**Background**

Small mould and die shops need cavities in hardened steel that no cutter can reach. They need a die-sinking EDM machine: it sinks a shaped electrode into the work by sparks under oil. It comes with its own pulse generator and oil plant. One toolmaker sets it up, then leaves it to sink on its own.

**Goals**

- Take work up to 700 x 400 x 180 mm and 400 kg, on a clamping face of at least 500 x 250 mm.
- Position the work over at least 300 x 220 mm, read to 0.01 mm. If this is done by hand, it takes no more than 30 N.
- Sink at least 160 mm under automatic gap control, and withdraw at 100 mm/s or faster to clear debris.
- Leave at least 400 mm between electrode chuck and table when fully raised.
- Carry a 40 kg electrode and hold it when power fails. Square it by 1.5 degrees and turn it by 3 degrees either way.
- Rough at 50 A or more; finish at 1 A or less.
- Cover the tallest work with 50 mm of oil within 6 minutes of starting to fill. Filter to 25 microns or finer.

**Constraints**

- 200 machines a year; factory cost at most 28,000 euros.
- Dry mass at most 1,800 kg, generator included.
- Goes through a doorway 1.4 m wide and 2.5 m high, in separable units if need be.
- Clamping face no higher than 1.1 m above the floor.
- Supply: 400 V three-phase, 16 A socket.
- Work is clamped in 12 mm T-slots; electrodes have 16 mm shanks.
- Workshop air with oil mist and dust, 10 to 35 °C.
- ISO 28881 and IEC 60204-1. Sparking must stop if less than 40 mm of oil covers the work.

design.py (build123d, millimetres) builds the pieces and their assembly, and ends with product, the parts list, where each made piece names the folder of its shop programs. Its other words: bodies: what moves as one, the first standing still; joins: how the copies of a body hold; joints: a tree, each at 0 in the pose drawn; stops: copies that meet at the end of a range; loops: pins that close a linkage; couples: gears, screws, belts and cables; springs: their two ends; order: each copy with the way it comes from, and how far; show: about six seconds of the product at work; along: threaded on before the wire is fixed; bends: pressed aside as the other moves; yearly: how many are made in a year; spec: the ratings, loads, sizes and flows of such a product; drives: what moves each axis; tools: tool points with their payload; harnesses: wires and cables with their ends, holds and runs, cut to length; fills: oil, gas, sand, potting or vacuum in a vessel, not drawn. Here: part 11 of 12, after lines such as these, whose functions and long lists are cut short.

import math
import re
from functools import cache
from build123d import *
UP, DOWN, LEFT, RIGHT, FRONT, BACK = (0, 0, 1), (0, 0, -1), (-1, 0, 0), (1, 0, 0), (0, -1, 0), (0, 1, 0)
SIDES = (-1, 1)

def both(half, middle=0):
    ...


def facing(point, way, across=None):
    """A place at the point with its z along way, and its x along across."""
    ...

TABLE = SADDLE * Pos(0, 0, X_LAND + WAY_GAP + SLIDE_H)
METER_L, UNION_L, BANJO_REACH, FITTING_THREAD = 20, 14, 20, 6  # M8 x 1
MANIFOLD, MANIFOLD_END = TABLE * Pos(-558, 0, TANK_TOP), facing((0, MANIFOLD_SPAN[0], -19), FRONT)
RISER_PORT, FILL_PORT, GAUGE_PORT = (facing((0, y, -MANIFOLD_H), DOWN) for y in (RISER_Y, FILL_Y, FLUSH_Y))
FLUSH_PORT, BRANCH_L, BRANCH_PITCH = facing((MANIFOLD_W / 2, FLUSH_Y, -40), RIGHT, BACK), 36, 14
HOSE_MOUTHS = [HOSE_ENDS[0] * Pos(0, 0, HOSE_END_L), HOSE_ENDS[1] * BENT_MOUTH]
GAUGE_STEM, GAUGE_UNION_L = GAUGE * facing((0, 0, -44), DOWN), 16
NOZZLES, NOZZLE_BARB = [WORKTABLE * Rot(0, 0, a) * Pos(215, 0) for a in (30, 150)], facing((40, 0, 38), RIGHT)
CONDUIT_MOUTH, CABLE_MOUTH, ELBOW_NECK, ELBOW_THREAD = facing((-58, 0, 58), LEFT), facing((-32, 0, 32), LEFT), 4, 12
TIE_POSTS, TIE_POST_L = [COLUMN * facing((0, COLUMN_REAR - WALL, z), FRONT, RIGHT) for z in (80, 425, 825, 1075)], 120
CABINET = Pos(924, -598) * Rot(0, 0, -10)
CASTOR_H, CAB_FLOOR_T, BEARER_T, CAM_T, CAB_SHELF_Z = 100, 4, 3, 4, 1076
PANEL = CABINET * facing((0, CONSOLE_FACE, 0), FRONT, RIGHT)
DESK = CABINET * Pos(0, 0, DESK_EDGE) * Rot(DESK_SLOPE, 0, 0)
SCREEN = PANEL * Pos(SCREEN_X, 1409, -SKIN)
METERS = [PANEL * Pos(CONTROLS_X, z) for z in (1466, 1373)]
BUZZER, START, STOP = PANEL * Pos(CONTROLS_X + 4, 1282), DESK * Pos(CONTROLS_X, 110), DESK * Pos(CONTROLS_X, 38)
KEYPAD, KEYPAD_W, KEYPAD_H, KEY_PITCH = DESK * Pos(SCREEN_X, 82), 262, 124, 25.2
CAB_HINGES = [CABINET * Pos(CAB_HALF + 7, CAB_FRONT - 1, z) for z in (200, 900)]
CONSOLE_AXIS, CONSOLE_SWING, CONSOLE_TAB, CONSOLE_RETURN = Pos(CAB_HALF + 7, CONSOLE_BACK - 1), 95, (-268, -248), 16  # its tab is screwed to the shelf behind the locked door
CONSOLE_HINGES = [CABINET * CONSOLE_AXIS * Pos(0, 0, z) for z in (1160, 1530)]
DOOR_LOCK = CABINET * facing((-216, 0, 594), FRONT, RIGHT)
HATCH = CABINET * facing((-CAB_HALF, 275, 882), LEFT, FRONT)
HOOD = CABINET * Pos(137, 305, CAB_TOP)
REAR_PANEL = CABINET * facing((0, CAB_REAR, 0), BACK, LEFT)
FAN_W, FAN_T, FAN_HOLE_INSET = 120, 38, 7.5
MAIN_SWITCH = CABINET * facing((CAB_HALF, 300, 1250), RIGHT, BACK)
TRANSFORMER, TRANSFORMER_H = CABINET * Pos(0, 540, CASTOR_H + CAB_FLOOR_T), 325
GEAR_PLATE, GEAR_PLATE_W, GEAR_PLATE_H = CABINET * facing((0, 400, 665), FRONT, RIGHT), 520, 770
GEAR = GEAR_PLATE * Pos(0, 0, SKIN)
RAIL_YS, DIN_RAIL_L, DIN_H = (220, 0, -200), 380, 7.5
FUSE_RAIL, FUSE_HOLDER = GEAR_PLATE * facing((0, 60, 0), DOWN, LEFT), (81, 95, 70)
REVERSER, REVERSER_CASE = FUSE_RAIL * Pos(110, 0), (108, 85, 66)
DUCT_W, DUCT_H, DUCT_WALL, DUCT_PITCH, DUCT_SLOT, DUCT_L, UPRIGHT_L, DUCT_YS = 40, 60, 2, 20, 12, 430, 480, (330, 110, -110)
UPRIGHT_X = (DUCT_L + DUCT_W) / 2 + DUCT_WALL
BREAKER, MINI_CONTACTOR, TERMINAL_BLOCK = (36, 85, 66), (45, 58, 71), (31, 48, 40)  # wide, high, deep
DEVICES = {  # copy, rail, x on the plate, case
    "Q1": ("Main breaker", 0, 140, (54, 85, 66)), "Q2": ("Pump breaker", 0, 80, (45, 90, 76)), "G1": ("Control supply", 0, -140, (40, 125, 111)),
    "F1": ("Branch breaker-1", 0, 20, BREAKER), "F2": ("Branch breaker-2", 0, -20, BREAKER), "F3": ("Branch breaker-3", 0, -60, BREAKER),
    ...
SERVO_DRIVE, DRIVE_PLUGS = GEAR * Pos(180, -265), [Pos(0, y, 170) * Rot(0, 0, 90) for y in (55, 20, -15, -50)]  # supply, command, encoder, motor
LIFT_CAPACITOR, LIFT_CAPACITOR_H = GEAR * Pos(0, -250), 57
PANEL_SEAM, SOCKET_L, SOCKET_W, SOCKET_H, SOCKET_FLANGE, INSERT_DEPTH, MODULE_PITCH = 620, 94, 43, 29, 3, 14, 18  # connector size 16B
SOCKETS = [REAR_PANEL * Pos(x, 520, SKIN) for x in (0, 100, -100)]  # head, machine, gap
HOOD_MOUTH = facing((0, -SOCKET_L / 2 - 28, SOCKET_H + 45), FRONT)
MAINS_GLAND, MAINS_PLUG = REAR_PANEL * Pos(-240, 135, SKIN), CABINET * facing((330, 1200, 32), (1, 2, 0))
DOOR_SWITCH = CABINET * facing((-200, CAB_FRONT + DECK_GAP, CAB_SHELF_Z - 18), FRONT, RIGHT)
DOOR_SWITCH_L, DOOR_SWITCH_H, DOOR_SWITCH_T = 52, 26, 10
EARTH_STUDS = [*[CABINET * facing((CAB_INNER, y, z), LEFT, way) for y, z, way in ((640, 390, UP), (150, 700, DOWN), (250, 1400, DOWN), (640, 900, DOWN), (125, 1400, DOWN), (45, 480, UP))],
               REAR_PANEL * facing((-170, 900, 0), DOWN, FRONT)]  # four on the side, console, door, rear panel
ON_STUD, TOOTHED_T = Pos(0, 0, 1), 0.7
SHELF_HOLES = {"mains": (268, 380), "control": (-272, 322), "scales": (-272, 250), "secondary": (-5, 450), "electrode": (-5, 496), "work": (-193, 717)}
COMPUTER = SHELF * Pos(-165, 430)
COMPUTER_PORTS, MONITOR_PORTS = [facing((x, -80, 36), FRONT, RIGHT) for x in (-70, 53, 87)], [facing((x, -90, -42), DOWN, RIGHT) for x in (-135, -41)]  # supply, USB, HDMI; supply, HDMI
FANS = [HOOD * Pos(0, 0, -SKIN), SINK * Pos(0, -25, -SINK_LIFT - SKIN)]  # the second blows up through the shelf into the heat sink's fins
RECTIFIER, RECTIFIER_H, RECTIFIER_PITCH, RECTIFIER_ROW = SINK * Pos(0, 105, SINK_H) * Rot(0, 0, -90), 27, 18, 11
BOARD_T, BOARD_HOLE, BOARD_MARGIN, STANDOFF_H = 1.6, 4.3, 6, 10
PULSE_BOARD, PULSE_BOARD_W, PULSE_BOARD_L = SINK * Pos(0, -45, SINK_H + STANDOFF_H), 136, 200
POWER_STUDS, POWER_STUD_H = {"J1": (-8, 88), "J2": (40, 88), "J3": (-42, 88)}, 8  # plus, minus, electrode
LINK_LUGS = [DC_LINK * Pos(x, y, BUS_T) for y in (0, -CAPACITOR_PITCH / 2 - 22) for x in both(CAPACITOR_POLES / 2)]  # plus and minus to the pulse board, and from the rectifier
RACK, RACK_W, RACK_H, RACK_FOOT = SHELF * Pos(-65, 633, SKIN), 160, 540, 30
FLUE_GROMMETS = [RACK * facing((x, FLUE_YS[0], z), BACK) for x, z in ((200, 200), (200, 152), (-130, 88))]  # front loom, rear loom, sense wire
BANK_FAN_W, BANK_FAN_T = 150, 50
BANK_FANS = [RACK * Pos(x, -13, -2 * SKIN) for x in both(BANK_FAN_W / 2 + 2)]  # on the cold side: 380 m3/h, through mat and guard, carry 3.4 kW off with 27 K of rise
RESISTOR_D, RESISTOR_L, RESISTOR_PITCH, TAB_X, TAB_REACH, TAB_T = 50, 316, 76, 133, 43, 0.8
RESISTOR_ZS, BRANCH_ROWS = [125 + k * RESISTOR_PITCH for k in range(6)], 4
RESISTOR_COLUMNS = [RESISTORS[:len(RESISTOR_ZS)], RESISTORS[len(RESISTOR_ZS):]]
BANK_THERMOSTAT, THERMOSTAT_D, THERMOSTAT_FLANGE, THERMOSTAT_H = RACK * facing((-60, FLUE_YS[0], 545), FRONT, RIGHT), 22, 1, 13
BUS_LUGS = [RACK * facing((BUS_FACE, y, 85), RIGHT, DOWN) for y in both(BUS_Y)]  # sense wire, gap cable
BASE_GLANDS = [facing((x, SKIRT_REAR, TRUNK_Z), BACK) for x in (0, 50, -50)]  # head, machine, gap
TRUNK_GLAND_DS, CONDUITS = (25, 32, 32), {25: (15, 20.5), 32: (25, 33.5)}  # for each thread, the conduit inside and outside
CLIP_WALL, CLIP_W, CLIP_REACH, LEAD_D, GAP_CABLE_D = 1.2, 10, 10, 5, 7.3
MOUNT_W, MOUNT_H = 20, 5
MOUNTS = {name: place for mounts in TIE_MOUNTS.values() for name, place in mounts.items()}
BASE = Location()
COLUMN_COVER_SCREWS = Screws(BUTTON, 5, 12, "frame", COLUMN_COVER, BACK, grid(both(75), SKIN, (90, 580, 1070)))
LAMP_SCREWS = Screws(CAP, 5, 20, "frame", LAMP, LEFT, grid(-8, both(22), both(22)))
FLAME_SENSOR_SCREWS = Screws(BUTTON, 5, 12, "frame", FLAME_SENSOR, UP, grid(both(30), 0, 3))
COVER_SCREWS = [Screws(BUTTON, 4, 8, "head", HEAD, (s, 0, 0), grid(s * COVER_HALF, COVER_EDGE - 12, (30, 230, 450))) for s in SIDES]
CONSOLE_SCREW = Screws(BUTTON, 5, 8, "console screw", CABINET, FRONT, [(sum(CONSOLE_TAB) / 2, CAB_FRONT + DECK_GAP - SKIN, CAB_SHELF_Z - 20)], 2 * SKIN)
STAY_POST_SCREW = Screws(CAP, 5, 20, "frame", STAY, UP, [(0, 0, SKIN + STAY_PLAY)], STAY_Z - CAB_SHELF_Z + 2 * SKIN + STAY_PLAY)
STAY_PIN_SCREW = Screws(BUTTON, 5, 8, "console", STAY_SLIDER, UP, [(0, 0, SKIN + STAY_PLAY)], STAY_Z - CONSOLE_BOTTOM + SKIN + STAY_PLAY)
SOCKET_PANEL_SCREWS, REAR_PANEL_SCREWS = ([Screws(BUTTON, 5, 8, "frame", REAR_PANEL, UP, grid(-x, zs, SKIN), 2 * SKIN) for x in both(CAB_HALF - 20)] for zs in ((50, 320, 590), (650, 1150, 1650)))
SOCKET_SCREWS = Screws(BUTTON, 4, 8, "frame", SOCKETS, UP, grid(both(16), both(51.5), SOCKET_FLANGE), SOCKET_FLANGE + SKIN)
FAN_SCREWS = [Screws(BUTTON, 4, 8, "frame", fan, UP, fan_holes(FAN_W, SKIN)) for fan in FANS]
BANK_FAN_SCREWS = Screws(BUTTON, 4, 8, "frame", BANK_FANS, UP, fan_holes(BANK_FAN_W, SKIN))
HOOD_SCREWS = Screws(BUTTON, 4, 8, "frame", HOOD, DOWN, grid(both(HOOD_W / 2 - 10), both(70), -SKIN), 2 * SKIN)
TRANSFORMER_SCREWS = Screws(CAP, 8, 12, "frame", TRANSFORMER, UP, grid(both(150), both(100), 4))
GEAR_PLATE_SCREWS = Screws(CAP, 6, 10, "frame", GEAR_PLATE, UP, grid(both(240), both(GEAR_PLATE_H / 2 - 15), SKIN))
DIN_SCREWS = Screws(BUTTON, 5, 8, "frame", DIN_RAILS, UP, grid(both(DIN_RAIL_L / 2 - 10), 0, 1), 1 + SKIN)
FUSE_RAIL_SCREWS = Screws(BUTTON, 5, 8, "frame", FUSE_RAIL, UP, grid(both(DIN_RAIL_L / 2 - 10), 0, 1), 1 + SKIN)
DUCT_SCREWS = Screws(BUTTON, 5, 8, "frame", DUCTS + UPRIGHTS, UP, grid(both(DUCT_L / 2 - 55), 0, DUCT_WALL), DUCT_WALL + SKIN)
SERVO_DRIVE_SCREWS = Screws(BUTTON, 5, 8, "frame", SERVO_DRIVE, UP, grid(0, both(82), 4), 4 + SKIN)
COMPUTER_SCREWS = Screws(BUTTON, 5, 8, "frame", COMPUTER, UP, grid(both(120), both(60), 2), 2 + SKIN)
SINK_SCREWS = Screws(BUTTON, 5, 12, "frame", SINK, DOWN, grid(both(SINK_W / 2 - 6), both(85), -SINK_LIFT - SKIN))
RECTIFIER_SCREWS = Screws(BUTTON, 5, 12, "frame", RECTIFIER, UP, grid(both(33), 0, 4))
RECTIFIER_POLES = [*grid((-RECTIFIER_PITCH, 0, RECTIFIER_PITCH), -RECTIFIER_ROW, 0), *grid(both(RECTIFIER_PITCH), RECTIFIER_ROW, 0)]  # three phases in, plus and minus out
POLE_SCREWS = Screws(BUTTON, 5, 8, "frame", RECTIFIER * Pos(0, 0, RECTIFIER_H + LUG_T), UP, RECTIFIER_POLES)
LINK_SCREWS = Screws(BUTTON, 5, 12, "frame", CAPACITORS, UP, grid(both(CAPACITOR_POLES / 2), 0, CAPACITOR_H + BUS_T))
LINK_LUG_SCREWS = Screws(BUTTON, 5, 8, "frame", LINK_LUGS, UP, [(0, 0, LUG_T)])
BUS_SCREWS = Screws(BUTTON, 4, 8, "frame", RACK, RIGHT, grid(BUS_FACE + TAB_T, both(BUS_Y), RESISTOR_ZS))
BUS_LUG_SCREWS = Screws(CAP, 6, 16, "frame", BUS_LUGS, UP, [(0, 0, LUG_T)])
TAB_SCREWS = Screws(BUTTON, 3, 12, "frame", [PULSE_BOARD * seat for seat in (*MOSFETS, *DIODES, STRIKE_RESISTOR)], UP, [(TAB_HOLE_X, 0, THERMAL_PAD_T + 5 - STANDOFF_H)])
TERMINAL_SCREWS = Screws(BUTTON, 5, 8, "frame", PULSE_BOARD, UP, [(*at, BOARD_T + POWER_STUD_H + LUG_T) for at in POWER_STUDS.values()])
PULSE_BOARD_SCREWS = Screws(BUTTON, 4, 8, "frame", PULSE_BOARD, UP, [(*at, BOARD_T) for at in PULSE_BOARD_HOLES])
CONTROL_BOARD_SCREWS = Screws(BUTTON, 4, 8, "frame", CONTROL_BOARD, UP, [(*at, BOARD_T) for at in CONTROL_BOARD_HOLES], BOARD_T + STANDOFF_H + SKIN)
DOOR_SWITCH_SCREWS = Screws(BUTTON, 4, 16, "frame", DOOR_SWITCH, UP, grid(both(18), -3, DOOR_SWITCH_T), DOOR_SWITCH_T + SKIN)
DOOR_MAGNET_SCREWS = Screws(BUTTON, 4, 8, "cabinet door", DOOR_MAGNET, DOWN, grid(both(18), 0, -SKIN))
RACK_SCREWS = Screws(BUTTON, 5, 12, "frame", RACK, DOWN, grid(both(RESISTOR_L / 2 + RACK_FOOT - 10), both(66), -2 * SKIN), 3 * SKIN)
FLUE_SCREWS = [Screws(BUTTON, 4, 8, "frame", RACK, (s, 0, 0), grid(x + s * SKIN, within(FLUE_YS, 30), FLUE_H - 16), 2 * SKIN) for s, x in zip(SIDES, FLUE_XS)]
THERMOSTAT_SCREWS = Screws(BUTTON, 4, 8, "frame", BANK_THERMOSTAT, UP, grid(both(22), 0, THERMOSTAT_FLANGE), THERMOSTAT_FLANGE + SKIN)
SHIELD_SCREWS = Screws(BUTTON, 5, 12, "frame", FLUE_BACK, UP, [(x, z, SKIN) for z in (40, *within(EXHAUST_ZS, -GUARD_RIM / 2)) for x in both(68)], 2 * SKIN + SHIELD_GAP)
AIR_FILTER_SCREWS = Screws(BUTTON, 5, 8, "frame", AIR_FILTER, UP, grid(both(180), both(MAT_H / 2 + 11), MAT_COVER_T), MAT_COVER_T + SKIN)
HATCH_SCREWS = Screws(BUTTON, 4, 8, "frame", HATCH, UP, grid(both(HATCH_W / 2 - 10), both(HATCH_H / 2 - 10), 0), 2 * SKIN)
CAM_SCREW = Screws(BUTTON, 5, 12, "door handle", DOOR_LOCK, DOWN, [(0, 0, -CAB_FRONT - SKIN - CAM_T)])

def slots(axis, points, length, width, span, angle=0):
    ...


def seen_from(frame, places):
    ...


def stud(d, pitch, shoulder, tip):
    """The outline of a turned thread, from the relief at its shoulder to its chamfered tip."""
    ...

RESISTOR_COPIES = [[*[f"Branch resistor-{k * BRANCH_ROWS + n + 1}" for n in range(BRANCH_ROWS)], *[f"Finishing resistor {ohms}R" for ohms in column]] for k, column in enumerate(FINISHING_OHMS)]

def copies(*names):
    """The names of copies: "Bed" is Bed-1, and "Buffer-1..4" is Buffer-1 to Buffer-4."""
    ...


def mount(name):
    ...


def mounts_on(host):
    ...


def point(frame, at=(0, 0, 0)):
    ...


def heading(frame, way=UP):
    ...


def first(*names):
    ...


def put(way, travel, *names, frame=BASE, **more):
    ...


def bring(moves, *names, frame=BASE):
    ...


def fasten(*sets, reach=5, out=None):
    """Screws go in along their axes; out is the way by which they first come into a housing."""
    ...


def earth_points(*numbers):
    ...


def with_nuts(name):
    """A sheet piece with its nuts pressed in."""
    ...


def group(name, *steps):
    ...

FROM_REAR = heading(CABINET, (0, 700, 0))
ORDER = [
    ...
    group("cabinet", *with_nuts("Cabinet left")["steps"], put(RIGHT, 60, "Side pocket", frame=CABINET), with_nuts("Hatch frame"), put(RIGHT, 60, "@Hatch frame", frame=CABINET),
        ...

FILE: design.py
          *fasten(TRANSFORMER_SCREWS, reach=330, out=FROM_REAR), *fasten(COMPUTER_SCREWS, reach=80, out=heading(CABINET, (100, 700, 0))), *fasten(CONTROL_BOARD_SCREWS, reach=80, out=FROM_REAR),
          group("heat sink", first("Heat sink"), put(UP, 20, "Rectifier", "Standoff-1..6", "Thermal pad-1..14"), put(UP, 20, "MOSFET-1..10", "Blocking diode-1..3", "Strike resistor"), put(UP, 20, "Pulse board"), put(UP, 20, "Power terminal-1..3"),
                *fasten(RECTIFIER_SCREWS, POLE_SCREWS, TAB_SCREWS, PULSE_BOARD_SCREWS, TERMINAL_SCREWS)),
          bring([(0, 0, -45), (0, -400, 0)], "Fan frame-2", "Fan rotor-2", frame=CABINET), *[bring([(0, 0, -45), FROM_REAR], f"Bank fan frame-{n}", f"Bank fan rotor-{n}") for n in (1, 2)],
          *fasten(FAN_SCREWS[1], BANK_FAN_SCREWS, reach=30, out=FROM_REAR), bring([(0, 0, 30), FROM_REAR], "Sink spacer-1..4"),
          bring([(0, 0, 5), FROM_REAR], "@heat sink"), *fasten(SINK_SCREWS, reach=80, out=FROM_REAR),
          group("gear plate", *with_nuts("Gear plate")["steps"], put(UP, 20, "DIN rail-1..3", "Wiring duct-1..3", "Upright duct-1..2", "Servo drive", "Lift capacitor", *mounts_on("Gear plate"), frame=GEAR_PLATE),
                put(DOWN, 20, "DIN rail-4", "Nut M8-6", frame=GEAR_PLATE), *fasten(DIN_SCREWS, FUSE_RAIL_SCREWS, SERVO_DRIVE_SCREWS), *fasten(DUCT_SCREWS, reach=DUCT_H),
                put(UP, 80, *[copy for copy, *_ in DEVICES.values()], frame=GEAR_PLATE), put(DOWN, 20, "Fuse holder", "Polarity contactor", frame=GEAR_PLATE)),
          bring([(0, -12, 0), (0, 0, -40), (0, -440, 0)], "@gear plate", frame=CABINET), *fasten(GEAR_PLATE_SCREWS),
          put(UP, 20, "Door switch", frame=DOOR_SWITCH), *fasten(DOOR_SWITCH_SCREWS), put(DOWN, 60, "Fan frame-1", "Fan rotor-1"), *fasten(FAN_SCREWS[0]),
          group("fan hood", first("Fan hood"), *[bring([(0, 0, 5), (-50 * s, 0, 0), (0, 0, -50)], *nuts, frame=HOOD) for s, nuts in zip(SIDES, (HOOD_SCREWS.nuts[:2], HOOD_SCREWS.nuts[2:]))]), put(UP, 20, "@fan hood"), *fasten(HOOD_SCREWS, reach=50, out=FROM_REAR),
          group("console", *with_nuts("Console")["steps"], put(LEFT, 60, "Console cheek left", frame=CABINET), put(RIGHT, 60, "Console cheek right", frame=CABINET), put(RIGHT, 20, "Door hinge socket half-3..4", frame=CABINET),
                put(DOWN, 20, "Weld stud-1..4", frame=PANEL), *earth_points(5), put(DOWN, 130, "Monitor", frame=PANEL), put(DOWN, 20, "Nut M6-1..4", frame=PANEL),
                *[put(UP, 50, f"Meter case-{n}", f"Meter window-{n}", frame=PANEL) for n in (1, 2)], put(DOWN, 20, "Nut M3-1..4", frame=PANEL),
                put(UP, 50, "Buzzer", frame=PANEL), put(DOWN, 50, "Ring nut-1", frame=PANEL), put(UP, 20, "Keypad", frame=DESK),
                put(UP, 30, "Start button", "Start button cap", frame=DESK), put(UP, 30, "Emergency stop", "Emergency stop head", frame=DESK),
                put(DOWN, 25, "Ring nut-2..3", frame=DESK), put(DOWN, 10, "Contact block-1..2", frame=DESK), put(DOWN, 20, *mounts_on("Console"), *mounts_on("Monitor"), frame=PANEL)),
          group("stay", first("Console stay"), put(DOWN, 10, "Stay post", "Stay bush")), bring([(0, 0, 20), (0, -200, 0)], "@stay", frame=CABINET), *fasten(STAY_POST_SCREW, out=heading(CABINET, (0, -200, 0))),
          {**bring([(0, 0, 32), (250, 0, 0)], "@console", frame=CABINET), "turn": {"at": point(CONSOLE_HINGES[0]), "axis": list(UP), "angle": CONSOLE_SWING}},
          bring([(0, 0, 25), (0, 70, 0), (0, 0, 150), (0, 700, 0)], *STAY_PIN_SCREW.copies, frame=CABINET), *fasten(CONSOLE_SCREW),
          group("capacitor bank", first("Capacitor-1..2"), put(UP, 20, "Link bar-1..2"), *fasten(LINK_SCREWS, LINK_LUG_SCREWS)),
          *[bring([(0, 0, 20), (-20, 0, 0), (0, 700, 0)], name, frame=CABINET) for name in ("Capacitor insulator-1..2", "@capacitor bank")], bring([(0, 0, -60), FROM_REAR], "Capacitor nut-1..2"),
          group("flue", *with_nuts("Flue")["steps"], put(BACK, 20, "Shelf grommet-7..9", frame=RACK), put(FRONT, 20, "Bank thermostat", frame=RACK), put(UP, 40, "Flue lid"), *fasten(*FLUE_SCREWS, THERMOSTAT_SCREWS)), bring([(0, 0, 5), FROM_REAR], "@flue"),
          group("resistor bank", first("Rack side-1"), put(UP, 5, *RACK_SCREWS.nuts[2:]), put(LEFT, 20, *RESISTOR_COPIES[0], *RESISTOR_COPIES[1], frame=RACK), put(LEFT, 50, "Bus bar", frame=RACK),
                *fasten(BUS_SCREWS, BUS_LUG_SCREWS), put(LEFT, 40, "Nut M6-36..37", frame=RACK), group("rack side", first("Rack side-2"), put(UP, 5, *RACK_SCREWS.nuts[:2])),
                put(LEFT, 20, "@rack side", frame=RACK), put(LEFT, 40, "Nut M6-5..16", frame=RACK), put(RIGHT, 40, "Nut M6-17..28", frame=RACK)),
          bring([FROM_REAR], "@resistor bank"), *fasten(RACK_SCREWS, reach=40, out=FROM_REAR),  # the bank goes in with its leads on, and they are drawn through the flue's grommets
          group("socket panel", *with_nuts("Socket panel")["steps"], put(UP, 20, "Trunk socket-1..3", "Mains gland", frame=REAR_PANEL), put(DOWN, 20, "Mains gland nut", frame=REAR_PANEL), *fasten(SOCKET_SCREWS),
                put(UP, 20, "Air filter mat", frame=REAR_PANEL), put(UP, 20, "Air filter cover", frame=REAR_PANEL), *fasten(AIR_FILTER_SCREWS)), put(UP, 20, "Panel seal-1..3", frame=REAR_PANEL),
          put(UP, 60, "@socket panel", frame=REAR_PANEL), *fasten(*SOCKET_PANEL_SCREWS), put(UP, 350, "Duct lid-1..3", frame=GEAR_PLATE), put(UP, 350, "Upright duct lid-1..2", frame=GEAR_PLATE),
          group("cabinet door", first("Cabinet door"), put(RIGHT, 20, "Door hinge socket half-1..2", frame=CABINET), put(UP, 100, "Door lock", "Door handle", frame=DOOR_LOCK),
                *earth_points(6), put(BACK, 30, "Door magnet", frame=CABINET), *fasten(DOOR_MAGNET_SCREWS), put(BACK, 20, "Door seal-1..2", frame=CABINET)),
          {**bring([(0, 0, 32), (150, 0, 0)], "@cabinet door", frame=CABINET), "turn": {"at": point(CAB_HINGES[0]), "axis": list(UP), "angle": 180}},
          *[bring([(0, 150, 0), (30, 0, 0), (0, 0, 290), (-300, 0, 0)], copy, frame=CABINET) for copy in ("Door cam", *CAM_SCREW.copies)],
          put(UP, 20, "Side hatch", frame=HATCH), put(UP, 30, "Hatch pull", frame=HATCH), *fasten(HATCH_SCREWS),
          group("rear panel", first("Rear panel"), *earth_points(7), put(DOWN, 20, "Outlet guard", "Shield spacer-1..2", frame=REAR_PANEL),
                with_nuts("Heat shield"), put(DOWN, 20, "@Heat shield", frame=REAR_PANEL), *fasten(SHIELD_SCREWS)),
          put(UP, 60, "@rear panel", frame=REAR_PANEL), *fasten(*REAR_PANEL_SCREWS)),
    put(RIGHT, 300, "@cabinet"), put(UP, 100, "Mains plug"), put(UP, 60, "Trunk plug-1..3", frame=REAR_PANEL),
    put(LEFT, 60, "Lamp arm", "Lamp head"), *fasten(LAMP_SCREWS), put(FRONT, 50, "Flame sensor"), *fasten(FLAME_SENSOR_SCREWS, reach=40),  # both are wired before they are screwed on
    group("head cover", first("Head cover"), put(UP, 20, "Head cover top")), put(FRONT, 320, "@head cover"), *fasten(*COVER_SCREWS), put(RIGHT, 20, "Blanking plug-1..3"),
    put(BACK, 20, "Column cover"), *fasten(COLUMN_COVER_SCREWS),
]

# ---------------------------------------------------------------- hoses and wiring
# Mains, 400 V 16 A: cord, X1, main switch, Q1. Q1 feeds the transformer through K1, and the pump through Q2 and K2.
# 230 V: F1 feeds the servo drive; F2 the lift motor, which has its own thermal cut-out, through K3 (up) or K4 (down); F3 the fans and the 24 V supply G1.
# Generator: 70 V winding, fuses, rectifier, 95 V link, pulse board, K5, chuck, gap, table, K5, bus bar, eight resistors of 6.7 A and four of 0.5 to 3.5 A, and back through the board's switches.
# K5 swaps chuck and table, with the pulses off, for work with the electrode negative. A shorted gap stops the pulses, and the ram withdraws.
# Safety: door switch, the resistor bank's thermostat, emergency stop and flame sensor lie in the loop of K0, which the start button resets. Its output SAFE feeds all coils, the brake and the drive's torque enable.
# The level switch lies before the coil of K1 and the lift's sensors before those of K3 and K4; the control board switches every coil to 0 V.
HARNESSES = []
PHASES, CORE_COLOURS = ("L1", "L2", "L3"), ("brown", "black", "grey", "blue", "white", "red", "green", "yellow")
SCALE_NETS = {axis: f"0V {axis}A +5V {axis}B" for axis in "XYZ"}
HEAD_SOCKET, MACHINE_SOCKET, GAP_SOCKET = range(3)
TRUNK_NETS = [("U V W PE", "5V GND BAT+ BAT- DATA+ DATA-", "SAFE BRAKE", SCALE_NETS["Z"]),  # in the four modules of each trunk connector; LIFT is a second pin of SAFE
              ("PUMP1 PUMP2 PUMP3 UP DOWN COMMON PE", "+24V 0V SAFE LEVEL UPPER LOWER LOOP3 LOOP4 LIFT", SCALE_NETS["X"], SCALE_NETS["Y"]),
              ("PE", "", "CHUCK", "TABLE")]
TRUNK_PINS = [[{net: str(pin) for pin, net in enumerate(nets.split(), 1 + len(" ".join(modules[:k]).split()))} for k, nets in enumerate(modules)] for modules in TRUNK_NETS]
MAINS_LEVEL, CONTROL_LEVEL, FORK = 18, 44, 25  # heights in the ducts; a branch leaves its loom so far before its slot
FERRULE_L, CORNER_CUT = 5, 3  # what a ferrule and a rounded corner take off a wire's free length

class Harness:
    """Its points are given in one frame. Wires leave an end along z of its mouth, and its pins stand in a row along x."""

    def __init__(self, name, frame=CABINET, after="@socket panel"):
        self.frame, self.ends, self.holds, self.numbers, self.runs, self.wires, self.cables = frame, {}, {}, {}, [], [], []
        HARNESSES.append({"name": name, "after": copies(after)[0], "ends": self.ends, "holds": self.holds, "runs": self.runs, "wires": self.wires, "cables": self.cables})

    def end(self, name, on, by, mouth, pins="", pitch=0, **more):
        row = {pin: point(mouth, ((k - (len(pins.split()) - 1) / 2) * pitch, 0, 0)) for k, pin in enumerate(pins.split())}
        self.ends[name] = {"on": copies(on)[0], "by": by, "at": point(mouth), "out": heading(mouth), "row": heading(mouth, RIGHT), **({"pins": row} if row else {}), **more}

    def lug(self, name, on, d, stud, out=RIGHT):
        self.end(name, on, f"ring M{d}", stud * facing((0, 0, 0), out, UP))

    def plug(self, name, board, ref, **more):
        self.ends[name] = {"board": f"{board} board-1", "ref": ref, "out": list(UP), **more}

    def module(self, name, socket, k):
        """The back of the k-th module, from below, of a trunk socket."""
        self.end(name, f"Trunk socket-{socket + 1}", "spring", SOCKETS[socket] * facing((0, (k - 1.5) * MODULE_PITCH, -INSERT_DEPTH), DOWN, RIGHT), " ".join(TRUNK_PINS[socket][k].values()), 3.5)
        self.numbers.update({f"{name}.{net}": f"{name}.{pin}" for net, pin in TRUNK_PINS[socket][k].items()})

    def hold(self, name, at, along, **how):
        self.holds[name] = {**{word: copies(piece)[0] for word, piece in how.items()}, "at": point(self.frame, at), "along": heading(self.frame, along)}

    def grip(self, name, by, place):
        self.holds[name] = {"by": copies(by)[0], "at": point(place), "along": heading(place)}

    def clip(self, name, by, place, d=LEAD_D):
        self.grip(name, by, place * facing((CLIP_REACH, 0, d / 2 + CLIP_WALL), BACK))

    def ties(self, d, *names):
        self.holds.update({name: {"tie": mount(name), "at": point(MOUNTS[name], (0, 0, MOUNT_H + d / 2)), "along": heading(MOUNTS[name], RIGHT)} for name in names})

    def run(self, *via, **more):
        self.runs.append({"via": [point(item) if isinstance(item, Location) else point(self.frame, item) if isinstance(item, tuple) else item for item in via], **more})

    def wire(self, size, amps, *nets):
        """Each net is its name and the pins that it joins, one after another."""
        for net, *pins in map(str.split, nets):
            self.wires += [[net, self.numbers.get(a, a), self.numbers.get(b, b), size, amps] for a, b in zip(pins, pins[1:])]

    def cable(self, kind, start, end, cores="", amps=0.1, **more):
        """A core is its net, or net:pin:pin where its pins have other names."""
        colours = iter(CORE_COLOURS)
        cores = [[net, *(pins or (net, net)), "green-yellow" if net == "PE" else next(colours), amps * (net != "PE")] for net, *pins in (core.split(":") for core in cores.split())]
        self.cables.append({"kind": kind, "from": start, "to": end, **({"cores": cores} if cores else {}), **more})

    def ducts(self, side, level, terminals, slots):
        """A loom down one upright duct and along the three others, with a branch to each row of terminals: "K1t" is the top of K1, "K1b" its bottom.
        Other branches leave the lowest duct through slots; each has its length, its way and its end."""
        branches = [[], [], list(slots)]
        for name, pins in terminals.items():
            copy, rail, x, (width, height, depth) = DEVICES[name[:2]]
            duct, way = (rail, 1) if name[2] == "t" else (rail + 1, -1)
            y = RAIL_YS[rail] + way * height / 2
            self.end(name, copy, "ferrule", GEAR * facing((x, y, min(level, DIN_H + 0.7 * depth - 6)), (0, way, 0), RIGHT), pins, min(width / len(pins.split()), 18))
            branches[duct].append((x, abs(DUCT_YS[duct] - y) - FERRULE_L, name))
        for duct, y in enumerate(DUCT_YS):
            xs, start, start_x = sorted({x for x, *_ in branches[duct]}, reverse=side > 0), f"tee {duct}", side * (UPRIGHT_X + FORK)
            self.holds[start] = {"at": point(GEAR, (side * UPRIGHT_X, y + FORK * (1 if duct else -1), level)), "along": list(UP)}
            corner = [GEAR * Pos(side * UPRIGHT_X, y, level)]
            for x in xs:
                here = [branch for branch_x, *branch in branches[duct] if branch_x == x]
                if x != xs[-1] or len(here) > 1:
                    fork, fork_x = f"duct {duct} at {x}", x + side * FORK
                    self.holds[fork] = {"at": point(GEAR, (fork_x, y, level)), "along": heading(GEAR, RIGHT)}
                    self.run(start, abs(start_x - fork_x) - CORNER_CUT * len(corner), *corner, fork, dressed=True, **({} if corner else {"in": f"Wiring duct-{duct + 1}"}))
                    start, start_x, corner = fork, fork_x, []
                for length, *way, name in here:
                    self.run(start, abs(start_x - x) + length - CORNER_CUT * (1 + len(corner)), *corner, *[GEAR * Pos(at) for at in ((x, y, level), *way)], name, dressed=True, **({"cover": "ties"} if way else {}))
        self.run("tee 0", DUCT_YS[0] - DUCT_YS[1] - 2 * FORK, "tee 1", DUCT_YS[1] - DUCT_YS[2], "tee 2", dressed=True, **{"in": f"Upright duct-{SIDES.index(side) + 1}"})

    def trunk(self, socket, gland, pins, amps, length):
        """From a plug at the back of the cabinet over the floor to a gland in the skirt."""
        mouth, x, (bore, d) = SOCKETS[socket] * HOOD_MOUTH, BASE_GLANDS[socket].position.X, CONDUITS[TRUNK_GLAND_DS[socket]]
        self.end("plug", f"Trunk socket-{socket + 1}", f"heavy-duty {pins}", mouth, drawn=f"Trunk plug-{socket + 1}", amps=amps, keyed="coding pins", fitted_in_place=True)
        self.grip("skirt", gland, BASE_GLANDS[socket] * IN_GLAND)
        self.run("plug", length, mouth * Pos(0, 25, 290), mouth * Pos(0, 220, mouth.position.Z - d / 2), (1030 - 1.6 * x, 830 - x, d / 2), (560, 1190 - 1.4 * x, d / 2), (170 + x, 1170 - x, 90), (x + 10, 1030, 255), "skirt", cover=f"conduit {bore}")

    def posts(self, x, y, count):
        """Up the inside of the column, tied to each post."""
        for n, post in enumerate(TIE_POSTS[:count], 1):
            self.hold(f"post {n}", (x, y, post.position.Z), UP, tie=f"Tie post-{n}")
        for n in range(1, count):
            self.run(f"post {n}", round(TIE_POSTS[n].position.Z - TIE_POSTS[n - 1].position.Z), f"post {n + 1}", cover="ties")


def through(elbow, mouth=CABLE_MOUTH):
    """The way through an elbow fitting, toward its mouth."""
    bend = mouth.position.Z - ELBOW_NECK
    return [elbow * Pos(0, 0, -ELBOW_THREAD - 8), *[elbow * Pos(-bend, 0, ELBOW_NECK) * Rot(0, -angle, 0) * Pos(bend, 0) for angle in (0, 30, 60)]]


def numbered(nets):
    return " ".join(f"{net}:{pin}:{net}" for pin, net in enumerate(nets.split(), 1))


def trunk_cores(socket, *modules):
    """The cores from modules of a trunk connector to a plug whose pins count from 1."""
    pins = {net: pin for k in modules for net, pin in TRUNK_PINS[socket][k].items()}
    return " ".join(f"{net}:{pin}:{n}" for n, (net, pin) in enumerate(pins.items(), 1))


BRANCH_MOUTHS = [MANIFOLD * FLUSH_PORT * Pos(x, 0, BRANCH_L) for x in both(BRANCH_PITCH / 2)]
IN_MOUTH, IN_GLAND = Pos(0, 0, -ELBOW_NECK / 2), Pos(0, 0, 14)


def supply_hose():
    h = Harness("Supply hose", BASE, "Hose bend ferrule")
    h.end("standpipe", "Hose nut", "fitting", HOSE_MOUTHS[0])
    h.end("riser", "Hose bend", "fitting", HOSE_MOUTHS[1])
    h.run("standpipe", 1250, (-385, 640, 870), (-385, 780, 960), (-440, 930, 790), (-490, 820, 650), (-505, 620, 620), "riser")  # one open turn behind the tank takes up the table's travel
    h.cable("black rubber hose 28x19", "standpipe", "riser", d=28)


def flushing_hose(n, mouth, *way):
    h = Harness(f"Flushing hose {n}", TABLE, "Magnetic base-2")
    h.end("valve", "Flush branch", "fitting", mouth)
    h.end("nozzle", f"Magnetic base-{n}", "fitting", NOZZLES[n - 1] * NOZZLE_BARB)
    h.run("valve", *way, "nozzle")
    h.cable("PU hose 8x5", "valve", "nozzle", d=8)


def gauge_hose():
    """Long enough to be coupled in front of the panel."""
    h = Harness("Gauge hose", TABLE, "@gauge")
    h.end("manifold", "Tube union-3", "fitting", MANIFOLD * GAUGE_PORT * Pos(0, 0, UNION_L))
    h.end("gauge", "Gauge union", "fitting", GAUGE_STEM * Pos(0, 0, GAUGE_UNION_L))
    h.run("manifold", 380, (-552, -112, 230), (-570, -125, 180), (-592, -155, 220), (-590, -175, 295), "gauge")
    h.cable("PU hose 4x2.5", "manifold", "gauge", d=4)


def mains_cord():
    h = Harness("Mains cord")
    h.end("plug", "Mains plug", "mould", MAINS_PLUG * Rot(180, 0, 0))
    h.end("X1b", "Mains terminal block", "ferrule", GEAR * facing((DEVICES["X1"][2], RAIL_YS[2] - TERMINAL_BLOCK[1] / 2, MAINS_LEVEL), FRONT, RIGHT), "L1 L2 L3 N PE", TERMINAL_BLOCK[0] / 5)
    h.grip("gland", "Mains gland", MAINS_GLAND * IN_GLAND)
    h.ties(10.6, "cord 1", "cord 2")
    h.run("plug", 500, (270, 1060, 7), (245, 900, 70), "gland", 255, "cord 1", 405, (215, 400, 125), (115, 370, 220), "cord 2", 105, "X1b")
    h.cable("5x2.5 cable", "plug", "X1b", numbered("L1 L2 L3 N PE"), 11)


def power_loom():
    h = Harness("Power loom")
    three, two = "L1 L2 L3", "L N"
    h.ducts(1, MAINS_LEVEL, {**{tag + row: three for tag in ("Q1", "Q2", "K1", "K2") for row in "tb"}, **{tag + row: two for tag in ("F1", "F2", "F3", "K3", "K4") for row in "tb"},
                             "G1b": "L N PE", "X1t": "L1 L2 L3 N PE", "XEt": "1 2 3 4 5"},
            [(180, 322, (180, -160, MAINS_LEVEL), (180, -160, 215), (180, -210, 215), "drive"), (0, 266, (0, -210, MAINS_LEVEL), (0, -210, 115), (0, -250, 115), "capacitor")])
    h.end("drive", "Servo drive", "pluggable 5.08 3", SERVO_DRIVE * DRIVE_PLUGS[0])
    h.end("capacitor", "Lift capacitor", "spade 6.3", LIFT_CAPACITOR * Pos(0, 0, LIFT_CAPACITOR_H + 9), "1 2", 12)

    for name, y in (("line", -15), ("load", 15)):
        h.end(name, "Main switch", "ferrule", MAIN_SWITCH * facing((30, y, -29), RIGHT, UP), three, 14)
    for n, (fan, bank_fan) in enumerate(zip(FANS, BANK_FANS), 1):
        h.end(f"fan{n}", f"Fan frame-{n}", "spade 2.8", fan * facing((FAN_W / 2, 0, -FAN_T / 2), RIGHT, UP), "L N PE", 8)
        h.end(f"bank{n}", f"Bank fan frame-{n}", "spade 2.8", bank_fan * facing((0, BANK_FAN_W / 2, -BANK_FAN_T / 2), BACK, UP), "L N PE", 8)
    h.plug("strike", "Pulse", "J7")
    h.ties(13, "mains 3")
    h.ties(5, "mains 4", "mains 5", "fans 1", "fans 2")
    h.hold("under shelf", (240, 378, 1022), (1, 0, 4))
    h.run("tee 0", 53, "under shelf", 145, (*SHELF_HOLES["mains"], CAB_SHELF_Z), "mains 3", 230, "mains 4", 200, "mains 5", cover="ties")
    h.run("mains 3", 120, (280, 372, 1220), "line", cover="ties")
    h.run("mains 3", 160, (284, 382, 1245), "load", cover="ties")
    h.run("mains 3", 220, (260, 375, 1200), (185, 320, 1210), "strike")
    h.run("mains 5", 180, (270, 320, 1655), "fan1", cover="ties")
    h.run("under shelf", 100, (238, 345, 1052), "fan2")
    h.run("under shelf", 135, (222, 385, 1060), "fans 1", 200, "fans 2", cover="ties")
    h.run("fans 2", 245, (150, 722, 1055), (45, 730, 1048), "bank2", cover="ties")
    h.run("fans 2", 420, (150, 730, 1066), (-100, 733, 1060), "bank1", cover="ties")

    h.end("primary", "Transformer", "ferrule", TRANSFORMER * Pos(80, 0, TRANSFORMER_H), "110A 110B L1 L2 L3 PE", 12)
    h.lug("stud", "Earth stud-1", 6, EARTH_STUDS[0] * ON_STUD)
    h.module("machine", MACHINE_SOCKET, 0)
    h.module("bond", GAP_SOCKET, 0)
    h.ties(15, "mains 1", "mains 2")
    h.run("tee 2", 195, (240, 378, 520), (280, 385, 483), "mains 1", 80, "mains 2", cover="ties")
    h.run("mains 2", 345, (250, 590, 500), (110, 550, 520), "primary", cover="ties")
    h.run("mains 2", 165, (295, 620, 460), "stud")
    h.run("mains 2", 345, (230, 640, 488), (110, 680, 493), "bond")
    h.run("mains 2", 545, (220, 620, 470), (0, 620, 465), (-95, 670, 490), "machine", cover="ties")

    h.wire("2.5 mm2 black", 11, *[net for p in PHASES for net in (f"{p} X1t.{p} line.{p}", f"1{p} load.{p} Q1t.{p}")])
    h.wire("2.5 mm2 black", 7.2, *[net for p in PHASES for net in (f"2{p} Q1b.{p} K1t.{p}", f"3{p} K1b.{p} primary.{p}")])
    h.wire("2.5 mm2 black", 3.8, *[f"2{p} Q1b.{p} Q2t.{p} F{n}t.L" for n, p in enumerate(PHASES, 1)])
    h.wire("2.5 mm2 blue", 3, "N X1t.N F1t.N F2t.N F3t.N")
    h.wire("1 mm2 black", 1.1, *[net for n, p in enumerate(PHASES, 1) for net in (f"4{p} Q2b.{p} K2t.{p}", f"PUMP{n} K2b.{p} machine.PUMP{n}")])
    h.wire("1 mm2 black", 2.8, "DRIVE_L F1b.L drive.1")
    h.wire("1 mm2 blue", 2.8, "DRIVE_N F1b.N drive.2")
    h.wire("0.75 mm2 black", 0.8, "LIFT_L F2b.L K3t.L K4t.L", "UP capacitor.1 K3b.L machine.UP", "DOWN capacitor.2 K4b.L machine.DOWN", "AUX_L G1b.L F3b.L")
    h.wire("0.75 mm2 blue", 0.8, "LIFT_N F2b.N K3t.N K4t.N", "COMMON K4b.N K3b.N machine.COMMON", "AUX_N G1b.N F3b.N")
    h.wire("0.75 mm2 red", 1.3, "110A primary.110A strike.1", "110B primary.110B strike.2")
    h.wire("6 mm2 green-yellow", 0, "PE XEt.1 stud.1 bond.PE")
    h.wire("2.5 mm2 green-yellow", 0, "PE X1t.PE XEt.2", "PE XEt.3 primary.PE")
    h.wire("1 mm2 green-yellow", 0, "PE drive.3 XEt.4 machine.PE")
    h.wire("0.75 mm2 green-yellow", 0, "PE G1b.PE XEt.5")
    for colour, amps, net, source, pin in (("black", 0.4, "AUX_L", "F3b.L", "L"), ("blue", 0.4, "AUX_N", "F3b.N", "N"), ("green-yellow", 0, "PE", "XEt.5", "PE")):
        h.wire(f"0.5 mm2 {colour}", amps, f"{net} {source} fan2.{pin} fan1.{pin}", f"{net} G1b.{pin} bank2.{pin} bank1.{pin}")


def control_loom():
    h = Harness("Control loom")
    h.ducts(-1, CONTROL_LEVEL, {"G1t": "+ -", "K0t": "A1 S11 S12 S34", "K0b": "A2 13 14", **{f"K{n}t": "A1 A2" for n in (1, 2, 3, 4)}, **{f"X{tag}t": "1 2 3 4 5" for tag in "PMS"}},
            [(140, 376, (140, -245, CONTROL_LEVEL), (140, -245, 215), (180, -245, 215), "drive")])
    h.end("drive", "Servo drive", "pluggable 3.81 7", SERVO_DRIVE * DRIVE_PLUGS[1])

    h.module("machine", MACHINE_SOCKET, 1)
    h.module("brake", HEAD_SOCKET, 2)
    h.ties(7, "control 1", "control 2")
    h.run("tee 2", 210, (-240, 354, 520), (-282, 375, 483), "control 1", 140, "control 2", cover="ties")
    h.run("control 2", 290, (-240, 660, 495), (-115, 685, 511), "machine", cover="ties")
    h.run("control 2", 395, (-230, 640, 510), (-20, 670, 529), "brake")
    h.end("K5", "Polarity contactor", "ferrule", REVERSER * facing((REVERSER_CASE[0] / 2, 0, 40), RIGHT, BACK), "A1 A2", 12)
    h.run("control 1", 335, (-280, 490, 540), (-230, 455, 700), "K5", cover="twisted")

    h.plug("board", "Control", "J1")
    h.plug("servo", "Control", "J2")
    h.end("computer", "Computer", "pluggable 5.08 2", COMPUTER * COMPUTER_PORTS[0])
    h.end("monitor", "Monitor", "pluggable 3.81 2", SCREEN * MONITOR_PORTS[0])
    h.end("door", "Door switch", "lead", DOOR_SWITCH * facing((-DOOR_SWITCH_L / 2 + 8, -DOOR_SWITCH_H / 2, DOOR_SWITCH_T / 2), FRONT, RIGHT), "1 2", 2)
    h.end("buzzer", "Buzzer", "ferrule", BUZZER * facing((0, 0, -42), DOWN, RIGHT), "1 2", 10)
    h.end("bank", "Bank thermostat", "spade 6.3", BANK_THERMOSTAT * Pos(0, 0, THERMOSTAT_H), "1 2", 12)
    for n, (name, button) in enumerate((("start", START), ("stop", STOP)), 1):
        h.end(name, f"Contact block-{n}", "ferrule", button * facing((-15, 0, -38), LEFT, BACK), "1 2", 16)
    h.hold("under shelf", (-262, 330, 1045), (-1, -1, 2))
    h.ties(11, "control 3")
    h.ties(7, "desk 1", "desk 2", "desk 3", "desk 4", "desk 5")
    h.ties(3, "door 1", "bank 1")
    h.run("tee 0", 90, "under shelf", 100, (*SHELF_HOLES["control"], CAB_SHELF_Z), "control 3", 375, (-280, 290, 1215), (-250, 190, 1170), (-245, 138, 1095), "desk 1", 200, "desk 2", 200, "desk 3", cover="ties")
    h.run("desk 3", 325, (262, 132, 1105), (278, 135, 1190), "desk 4", 200, (255, 100, 1330), (190, 128, 1326), "desk 5", cover="spiral")  # slack for the console's swing
    h.run("control 3", 300, "bank 1", 380, (-280, 335, 1540), (-150, 440, 1620), "bank", cover="twisted")
    h.run("under shelf", 145, (-285, 290, 1055), "door 1", 180, (-270, 120, 1025), (-225, 90, 1020), "door")
    h.run("control 3", 235, (-250, 318, 1185), (-170, 306, 1165), "board", cover="ties")
    h.run("control 3", 275, (-250, 312, 1200), (-165, 288, 1180), "servo", cover="twisted")
    h.run("control 3", 150, (-270, 315, 1165), (-238, 305, 1125), "computer")
    h.run("desk 5", 365, (0, 140, 1290), (-130, 165, 1290), (-172, 160, 1319), "monitor", cover="twisted")
    h.run("desk 5", 310, (85, 128, 1300), (110, 100, 1170), (140, 60, 1120), "stop")
    h.run("desk 5", 230, (88, 130, 1300), (130, 95, 1195), "start")
    h.run("desk 5", 190, (90, 140, 1305), (170, 150, 1282), "buzzer")

    h.wire("1 mm2 red", 4, "+24V G1t.+ XPt.1")
    h.wire("1 mm2 blue", 4, "0V G1t.- XMt.1")
    h.wire("0.5 mm2 red", 1.3, "+24V XPt.1 K0b.13 K0t.A1", "+24V XPt.2 board.1", "+24V XPt.3 computer.1", "+24V XPt.4 monitor.1", "+24V XPt.5 machine.+24V")
    h.wire("0.5 mm2 blue", 1.3, "0V XMt.1 K0b.A2", "0V XMt.2 board.2", "0V XMt.3 computer.2", "0V XMt.4 monitor.2", "0V XMt.5 machine.0V")
    h.wire("0.5 mm2 orange", 0.9, "SAFE K0b.14 XSt.1", "SAFE XSt.2 board.3", "SAFE XSt.3 K2t.A1", "SAFE XSt.4 machine.SAFE", "SAFE XSt.4 machine.LIFT", "SAFE XSt.5 brake.SAFE")
    h.wire("0.5 mm2 violet", 0.3, "LEVEL machine.LEVEL K1t.A1", "UPPER machine.UPPER K3t.A1", "LOWER machine.LOWER K4t.A1", *[f"K{n} K{n}t.A2 board.{3 + n}" for n in (1, 2, 3, 4)],
           "BRAKE brake.BRAKE board.8", "+24V board.9 buzzer.1", "BUZZER board.10 buzzer.2", "+24V XPt.5 K5.A1", "K5 K5.A2 board.11")
    h.wire("0.5 mm2 yellow", 0.05, "LOOP1 K0t.S11 door.1", "BANK door.2 bank.1", "LOOP2 bank.2 stop.1", "LOOP3 stop.2 machine.LOOP3", "LOOP4 machine.LOOP4 K0t.S12 start.1", "RESET start.2 K0t.S34")
    h.wire("0.25 mm2 white", 0.05, *[f"{net} servo.{pin + 1} drive.{pin}" for pin, net in enumerate("0V SAFE +5V STEP DIR ENABLE ALARM".split(), 1)])


def servo_leads():
    for k, (name, plug, by, kind, amps, d) in enumerate((("motor", 3, "pluggable 5.08 4", "4x0.5 screened cable", 2.8, 6.3), ("encoder", 2, "Micro-Fit 2x3", "6x0.14 screened cable", 0.1, 5))):
        h, z = Harness(f"Drive {name} lead"), MOUNTS[f"{name} 1"].position.Z
        h.end("drive", "Servo drive", by, SERVO_DRIVE * DRIVE_PLUGS[plug])
        h.module("socket", HEAD_SOCKET, k)
        h.ties(d, f"{name} 1", f"{name} 2")
        h.run("drive", 315, (195, 170, z), (270, 170, z), f"{name} 1", 190, f"{name} 2", 480, (220, 640, z + 20), (50, 640, z + 100), "socket")
        h.cable(kind, "socket", "drive", trunk_cores(HEAD_SOCKET, k), amps)


def scale_leads():
    h = Harness("Scale leads")
    h.ties(9.2, "scales 1", "scales 2")
    h.hold("shelf", (*SHELF_HOLES["scales"], CAB_SHELF_Z + 20), UP)
    h.run("shelf", 325, (-275, 270, 1010), (-288, 400, 962), "scales 1", 350, (-293, 570, 900), "scales 2", cover="ties")
    for k, (axis, socket, module, length) in enumerate((("X", MACHINE_SOCKET, 2, 330), ("Y", MACHINE_SOCKET, 3, 320), ("Z", HEAD_SOCKET, 3, 420))):
        h.plug(axis, "Control", f"J{4 + k}", keyed="labels")
        h.module(f"{axis} socket", socket, module)
        h.run(axis, 190, (-232, 233 + 17 * k, 1175), "shelf")
        h.run("scales 2", length, SOCKETS[socket] * Pos(50, MODULE_PITCH * module, -100), f"{axis} socket")
        h.cable("4x0.14 screened cable", f"{axis} socket", axis, trunk_cores(socket, module))


def generator_leads():
    fuse = lambda way: FUSE_RAIL * facing((0, way * FUSE_HOLDER[1] / 2, 40), (0, way, 0), LEFT)
    h = Harness("Transformer leads")
    h.end("secondary", "Transformer", "ferrule", TRANSFORMER * Pos(-60, 0, TRANSFORMER_H), "1 2 3", 20)
    h.end("fuses", "Fuse holder", "ferrule", fuse(-1), "1 2 3", FUSE_HOLDER[0] / 3)
    h.run("secondary", 280, "fuses")
    h.wire("10 mm2 flex black", 39, *[f"70V{n} secondary.{n} fuses.{n}" for n in (1, 2, 3)])

    h, poles = Harness("Rectifier leads"), [RECTIFIER * Pos(0, 0, RECTIFIER_H) * Pos(pole) for pole in RECTIFIER_POLES]
    h.end("fuses", "Fuse holder", "ferrule", fuse(1), "1 2 3", FUSE_HOLDER[0] / 3)
    h.hold("shelf", (*SHELF_HOLES["secondary"], CAB_SHELF_Z + 30), UP)
    h.run("fuses", 340, "shelf", cover="ties")
    for n in (1, 2, 3):
        h.lug(f"pole{n}", "Rectifier", 5, poles[n - 1], FRONT)
        h.run("shelf", 134, (15, 450, 1165), f"pole{n}")
        h.wire("10 mm2 flex black", 39, f"FUSED{n} fuses.{n} pole{n}.1")

    studs = [PULSE_BOARD * Pos(*at, BOARD_T + POWER_STUD_H) for at in POWER_STUDS.values()]
    for name, net, colour, start, end, way in (
            ("Rectifier plus lead", "+95V", "red", ("Rectifier", 5, poles[3], BACK), ("Link bar-1", 5, LINK_LUGS[2], FRONT), [135]),
            ("Rectifier minus lead", "DC-", "blue", ("Rectifier", 5, poles[4], BACK), ("Link bar-2", 5, LINK_LUGS[3], FRONT), [180]),
            ("Link plus lead", "+95V", "red", ("Link bar-1", 5, LINK_LUGS[0], (-1, -2, 0)), ("Power terminal-1", 5, studs[0], BACK), [280, (205, 490, 1238), (130, 430, 1205)]),
            ("Link minus lead", "DC-", "blue", ("Link bar-2", 5, LINK_LUGS[1], (1, -2, 0)), ("Power terminal-2", 5, studs[1], RIGHT), [295, (280, 500, 1215), (245, 405, 1170)])):
        h = Harness(name)
        h.lug("start", *start)
        h.lug("end", *end)
        h.run("start", *way, "end")
        h.wire(f"16 mm2 flex {colour}", 48, f"{net} start.1 end.1")

    for k, (name, load, colour, lug, way, onward) in enumerate((("electrode", "chuck", "white", ("Power terminal-3", 5, studs[2], LEFT), [605, (0, 400, 1180), (-28, 460, 1175), (-8, 495, 1125)], 435),
                                                                ("work", "table", "black", ("Bus bar", 6, BUS_LUGS[1]), [540], 470))):
        line, out = (REVERSER * facing((25 * SIDES[k], s * REVERSER_CASE[1] / 2, 40), (0, s, 0)) for s in (1, -1))
        h = Harness(f"Generator {name} lead")
        h.lug("lug", *lug)
        h.end("K5", "Polarity contactor", "ferrule", line)
        h.run("lug", *way, (*SHELF_HOLES[name], CAB_SHELF_Z - 30), "K5")
        h.wire(f"16 mm2 flex silicone {colour}", 48, f"{name.upper()} lug.1 K5.1")
        h = Harness(f"Generator {load} lead")
        h.end("K5", "Polarity contactor", "ferrule", out)
        h.module("socket", GAP_SOCKET, 2 + k)
        h.run("K5", onward, (-60 - 50 * k, 510 + 20 * k, 590), (80, 640 + 25 * k, 550 + 15 * k), "socket")
        h.wire(f"16 mm2 flex silicone {colour}", 48, f"{load.upper()} K5.1 socket.{load.upper()}")


def branch_looms():
    """Each enters the flue, runs up outside the rack's side, out of the radiant heat, and drops a wire at every resistor of its row."""
    lane = seen_from(RACK, FLUE_GROMMETS)[0].position.X
    for row, (name, ref, way) in enumerate((("Front", "J4", [405, (165, -313, 175)]), ("Rear", "J5", [515, (240, -303, 190)]))):
        h, y = Harness(f"{name} branch loom", RACK), SIDES[row] * RESISTOR_PITCH / 2
        past_tab = y + SIDES[row] * (TAB_REACH + 24)
        h.plug("board", "Pulse", ref, fitted_in_place=True)
        for n in (3, 4, 5):
            h.hold(f"fork {n}", (lane, y, RESISTOR_ZS[n - 1] - RESISTOR_PITCH / 2), UP)
        h.run("board", *way, FLUE_GROMMETS[row], "fork 3", RESISTOR_PITCH, "fork 4", RESISTOR_PITCH, "fork 5", cover="braid")
        for n, (fork, length) in enumerate(((3, 234), (3, 158), (3, 158), (4, 158), (5, 158), (5, 234)), 1):
            h.end(f"R{n}", RESISTOR_COPIES[row][n - 1], "spade 6.3", RESISTOR_COLUMNS[row][n - 1] * facing((TAB_REACH, 0, TAB_X), RIGHT, BACK))
            h.run(f"fork {fork}", length, *[(*at, RESISTOR_ZS[n - 1]) for at in ((lane, y), (lane - 20, past_tab), (TAB_X, past_tab))], f"R{n}", dressed=True)
            h.wire("1.5 mm2 silicone brown", 5.4 if n <= BRANCH_ROWS else 2.8, f"BRANCH{len(RESISTOR_ZS) * row + n} board.{n} R{n}.1")
        if not row:
            h.lug("bus", "Bus bar", 6, BUS_LUGS[0], FRONT)
            h.run("board", 475, (115, -333, 155), (-95, -190, 100), FLUE_GROMMETS[2], "bus")
            h.wire("2.5 mm2 silicone black", 4, "WORK board.7 bus.1")


def console_leads():
    h = Harness("Console loom")
    h.plug("board", "Pulse", "J8")
    h.plug("keys", "Control", "J7")
    h.end("keypad", "Keypad", "lead", KEYPAD * facing((0, 0, 0), DOWN, RIGHT))
    h.end("computer", "Computer", "HDMI", COMPUTER * COMPUTER_PORTS[2])
    h.end("monitor", "Monitor", "HDMI", SCREEN * MONITOR_PORTS[1])
    for n, (name, meter) in enumerate(zip(("volts", "amps"), METERS), 1):
        h.end(name, f"Meter case-{n}", "solder", meter * facing((0, 0, -36), DOWN, RIGHT), "+ -", 20)
    h.ties(9, "signals 1", "signals 2", "signals 3", "signals 4")
    h.run("keys", 175, (-40, 188, 1140), (-5, 165, 1125), (25, 156, 1092), "signals 1")
    h.run("computer", 315, (-78, 250, 1140), (-65, 172, 1125), (0, 156, 1090), "signals 1", 140, "signals 2")
    h.run("board", 215, (150, 185, 1185), (135, 165, 1110), "signals 2", cover="sleeve")
    h.run("signals 2", 325, (258, 152, 1110), (255, 140, 1195), "signals 3", cover="spiral")  # slack for the console's swing
    h.run("signals 3", 275, (240, 105, 1350), (205, 150, 1372), (130, 135, 1369), "signals 4")
    h.run("signals 3", 245, (240, 100, 1420), (210, 135, 1462), "volts")
    h.run("signals 3", 145, (238, 105, 1345), (210, 130, 1368), "amps")
    h.run("signals 4", 270, (10, 160, 1360), (-40, 215, 1335), (-78, 195, 1319), "monitor")
    h.run("signals 4", 350, (10, 128, 1340), (-25, 130, 1230), (-37, 100, 1160), "keypad")
    h.wire("0.25 mm2 red", 0.001, "AMPS+ board.1 amps.+", "VOLTS+ board.3 volts.+")
    h.wire("0.25 mm2 black", 0.001, "DC- board.2 amps.-", "WORK board.4 volts.-")
    h.cable("screened round keypad cable, 14 cores", "keypad", "keys", d=5)
    h.cable("HDMI cable", "computer", "monitor", d=4.5)

    h = Harness("Pulse ribbon")
    h.plug("control", "Control", "J8", exit=heading(CABINET, RIGHT))
    h.plug("pulse", "Pulse", "J6", exit=heading(CABINET, LEFT))
    h.run("control", 145, (12, 250, 1135), (45, 250, 1162), "pulse")
    h.cable("ribbon 16-way", "control", "pulse")

    h = Harness("USB lead")
    h.end("computer", "Computer", "USB-A", COMPUTER * COMPUTER_PORTS[1])
    h.plug("board", "Control", "J3")
    h.run("computer", 185, (-108, 285, 1140), (-72, 285, 1178), "board")
    h.cable("USB cable", "computer", "board", d=4)


def earth_straps():
    for name, after, studs, way in (("Door", "@cabinet door", (1, 5), [300, (262, 110, 600), (258, 70, 550)]), ("Console", "@socket panel", (2, 4), [290, (245, 187, 1300)]),
                                    ("Rear panel", "@socket panel", (3, 6), [320, (240, 700, 780)])):
        h = Harness(f"{name} earth strap", after=after)
        for end, k in zip(("side", "panel"), studs):
            h.lug(end, f"Earth stud-{k + 1}", 6, EARTH_STUDS[k] * ON_STUD)
        h.run("side", *way, "panel")
        h.wire("4 mm2 flex green-yellow", 0, "PE side.1 panel.1")
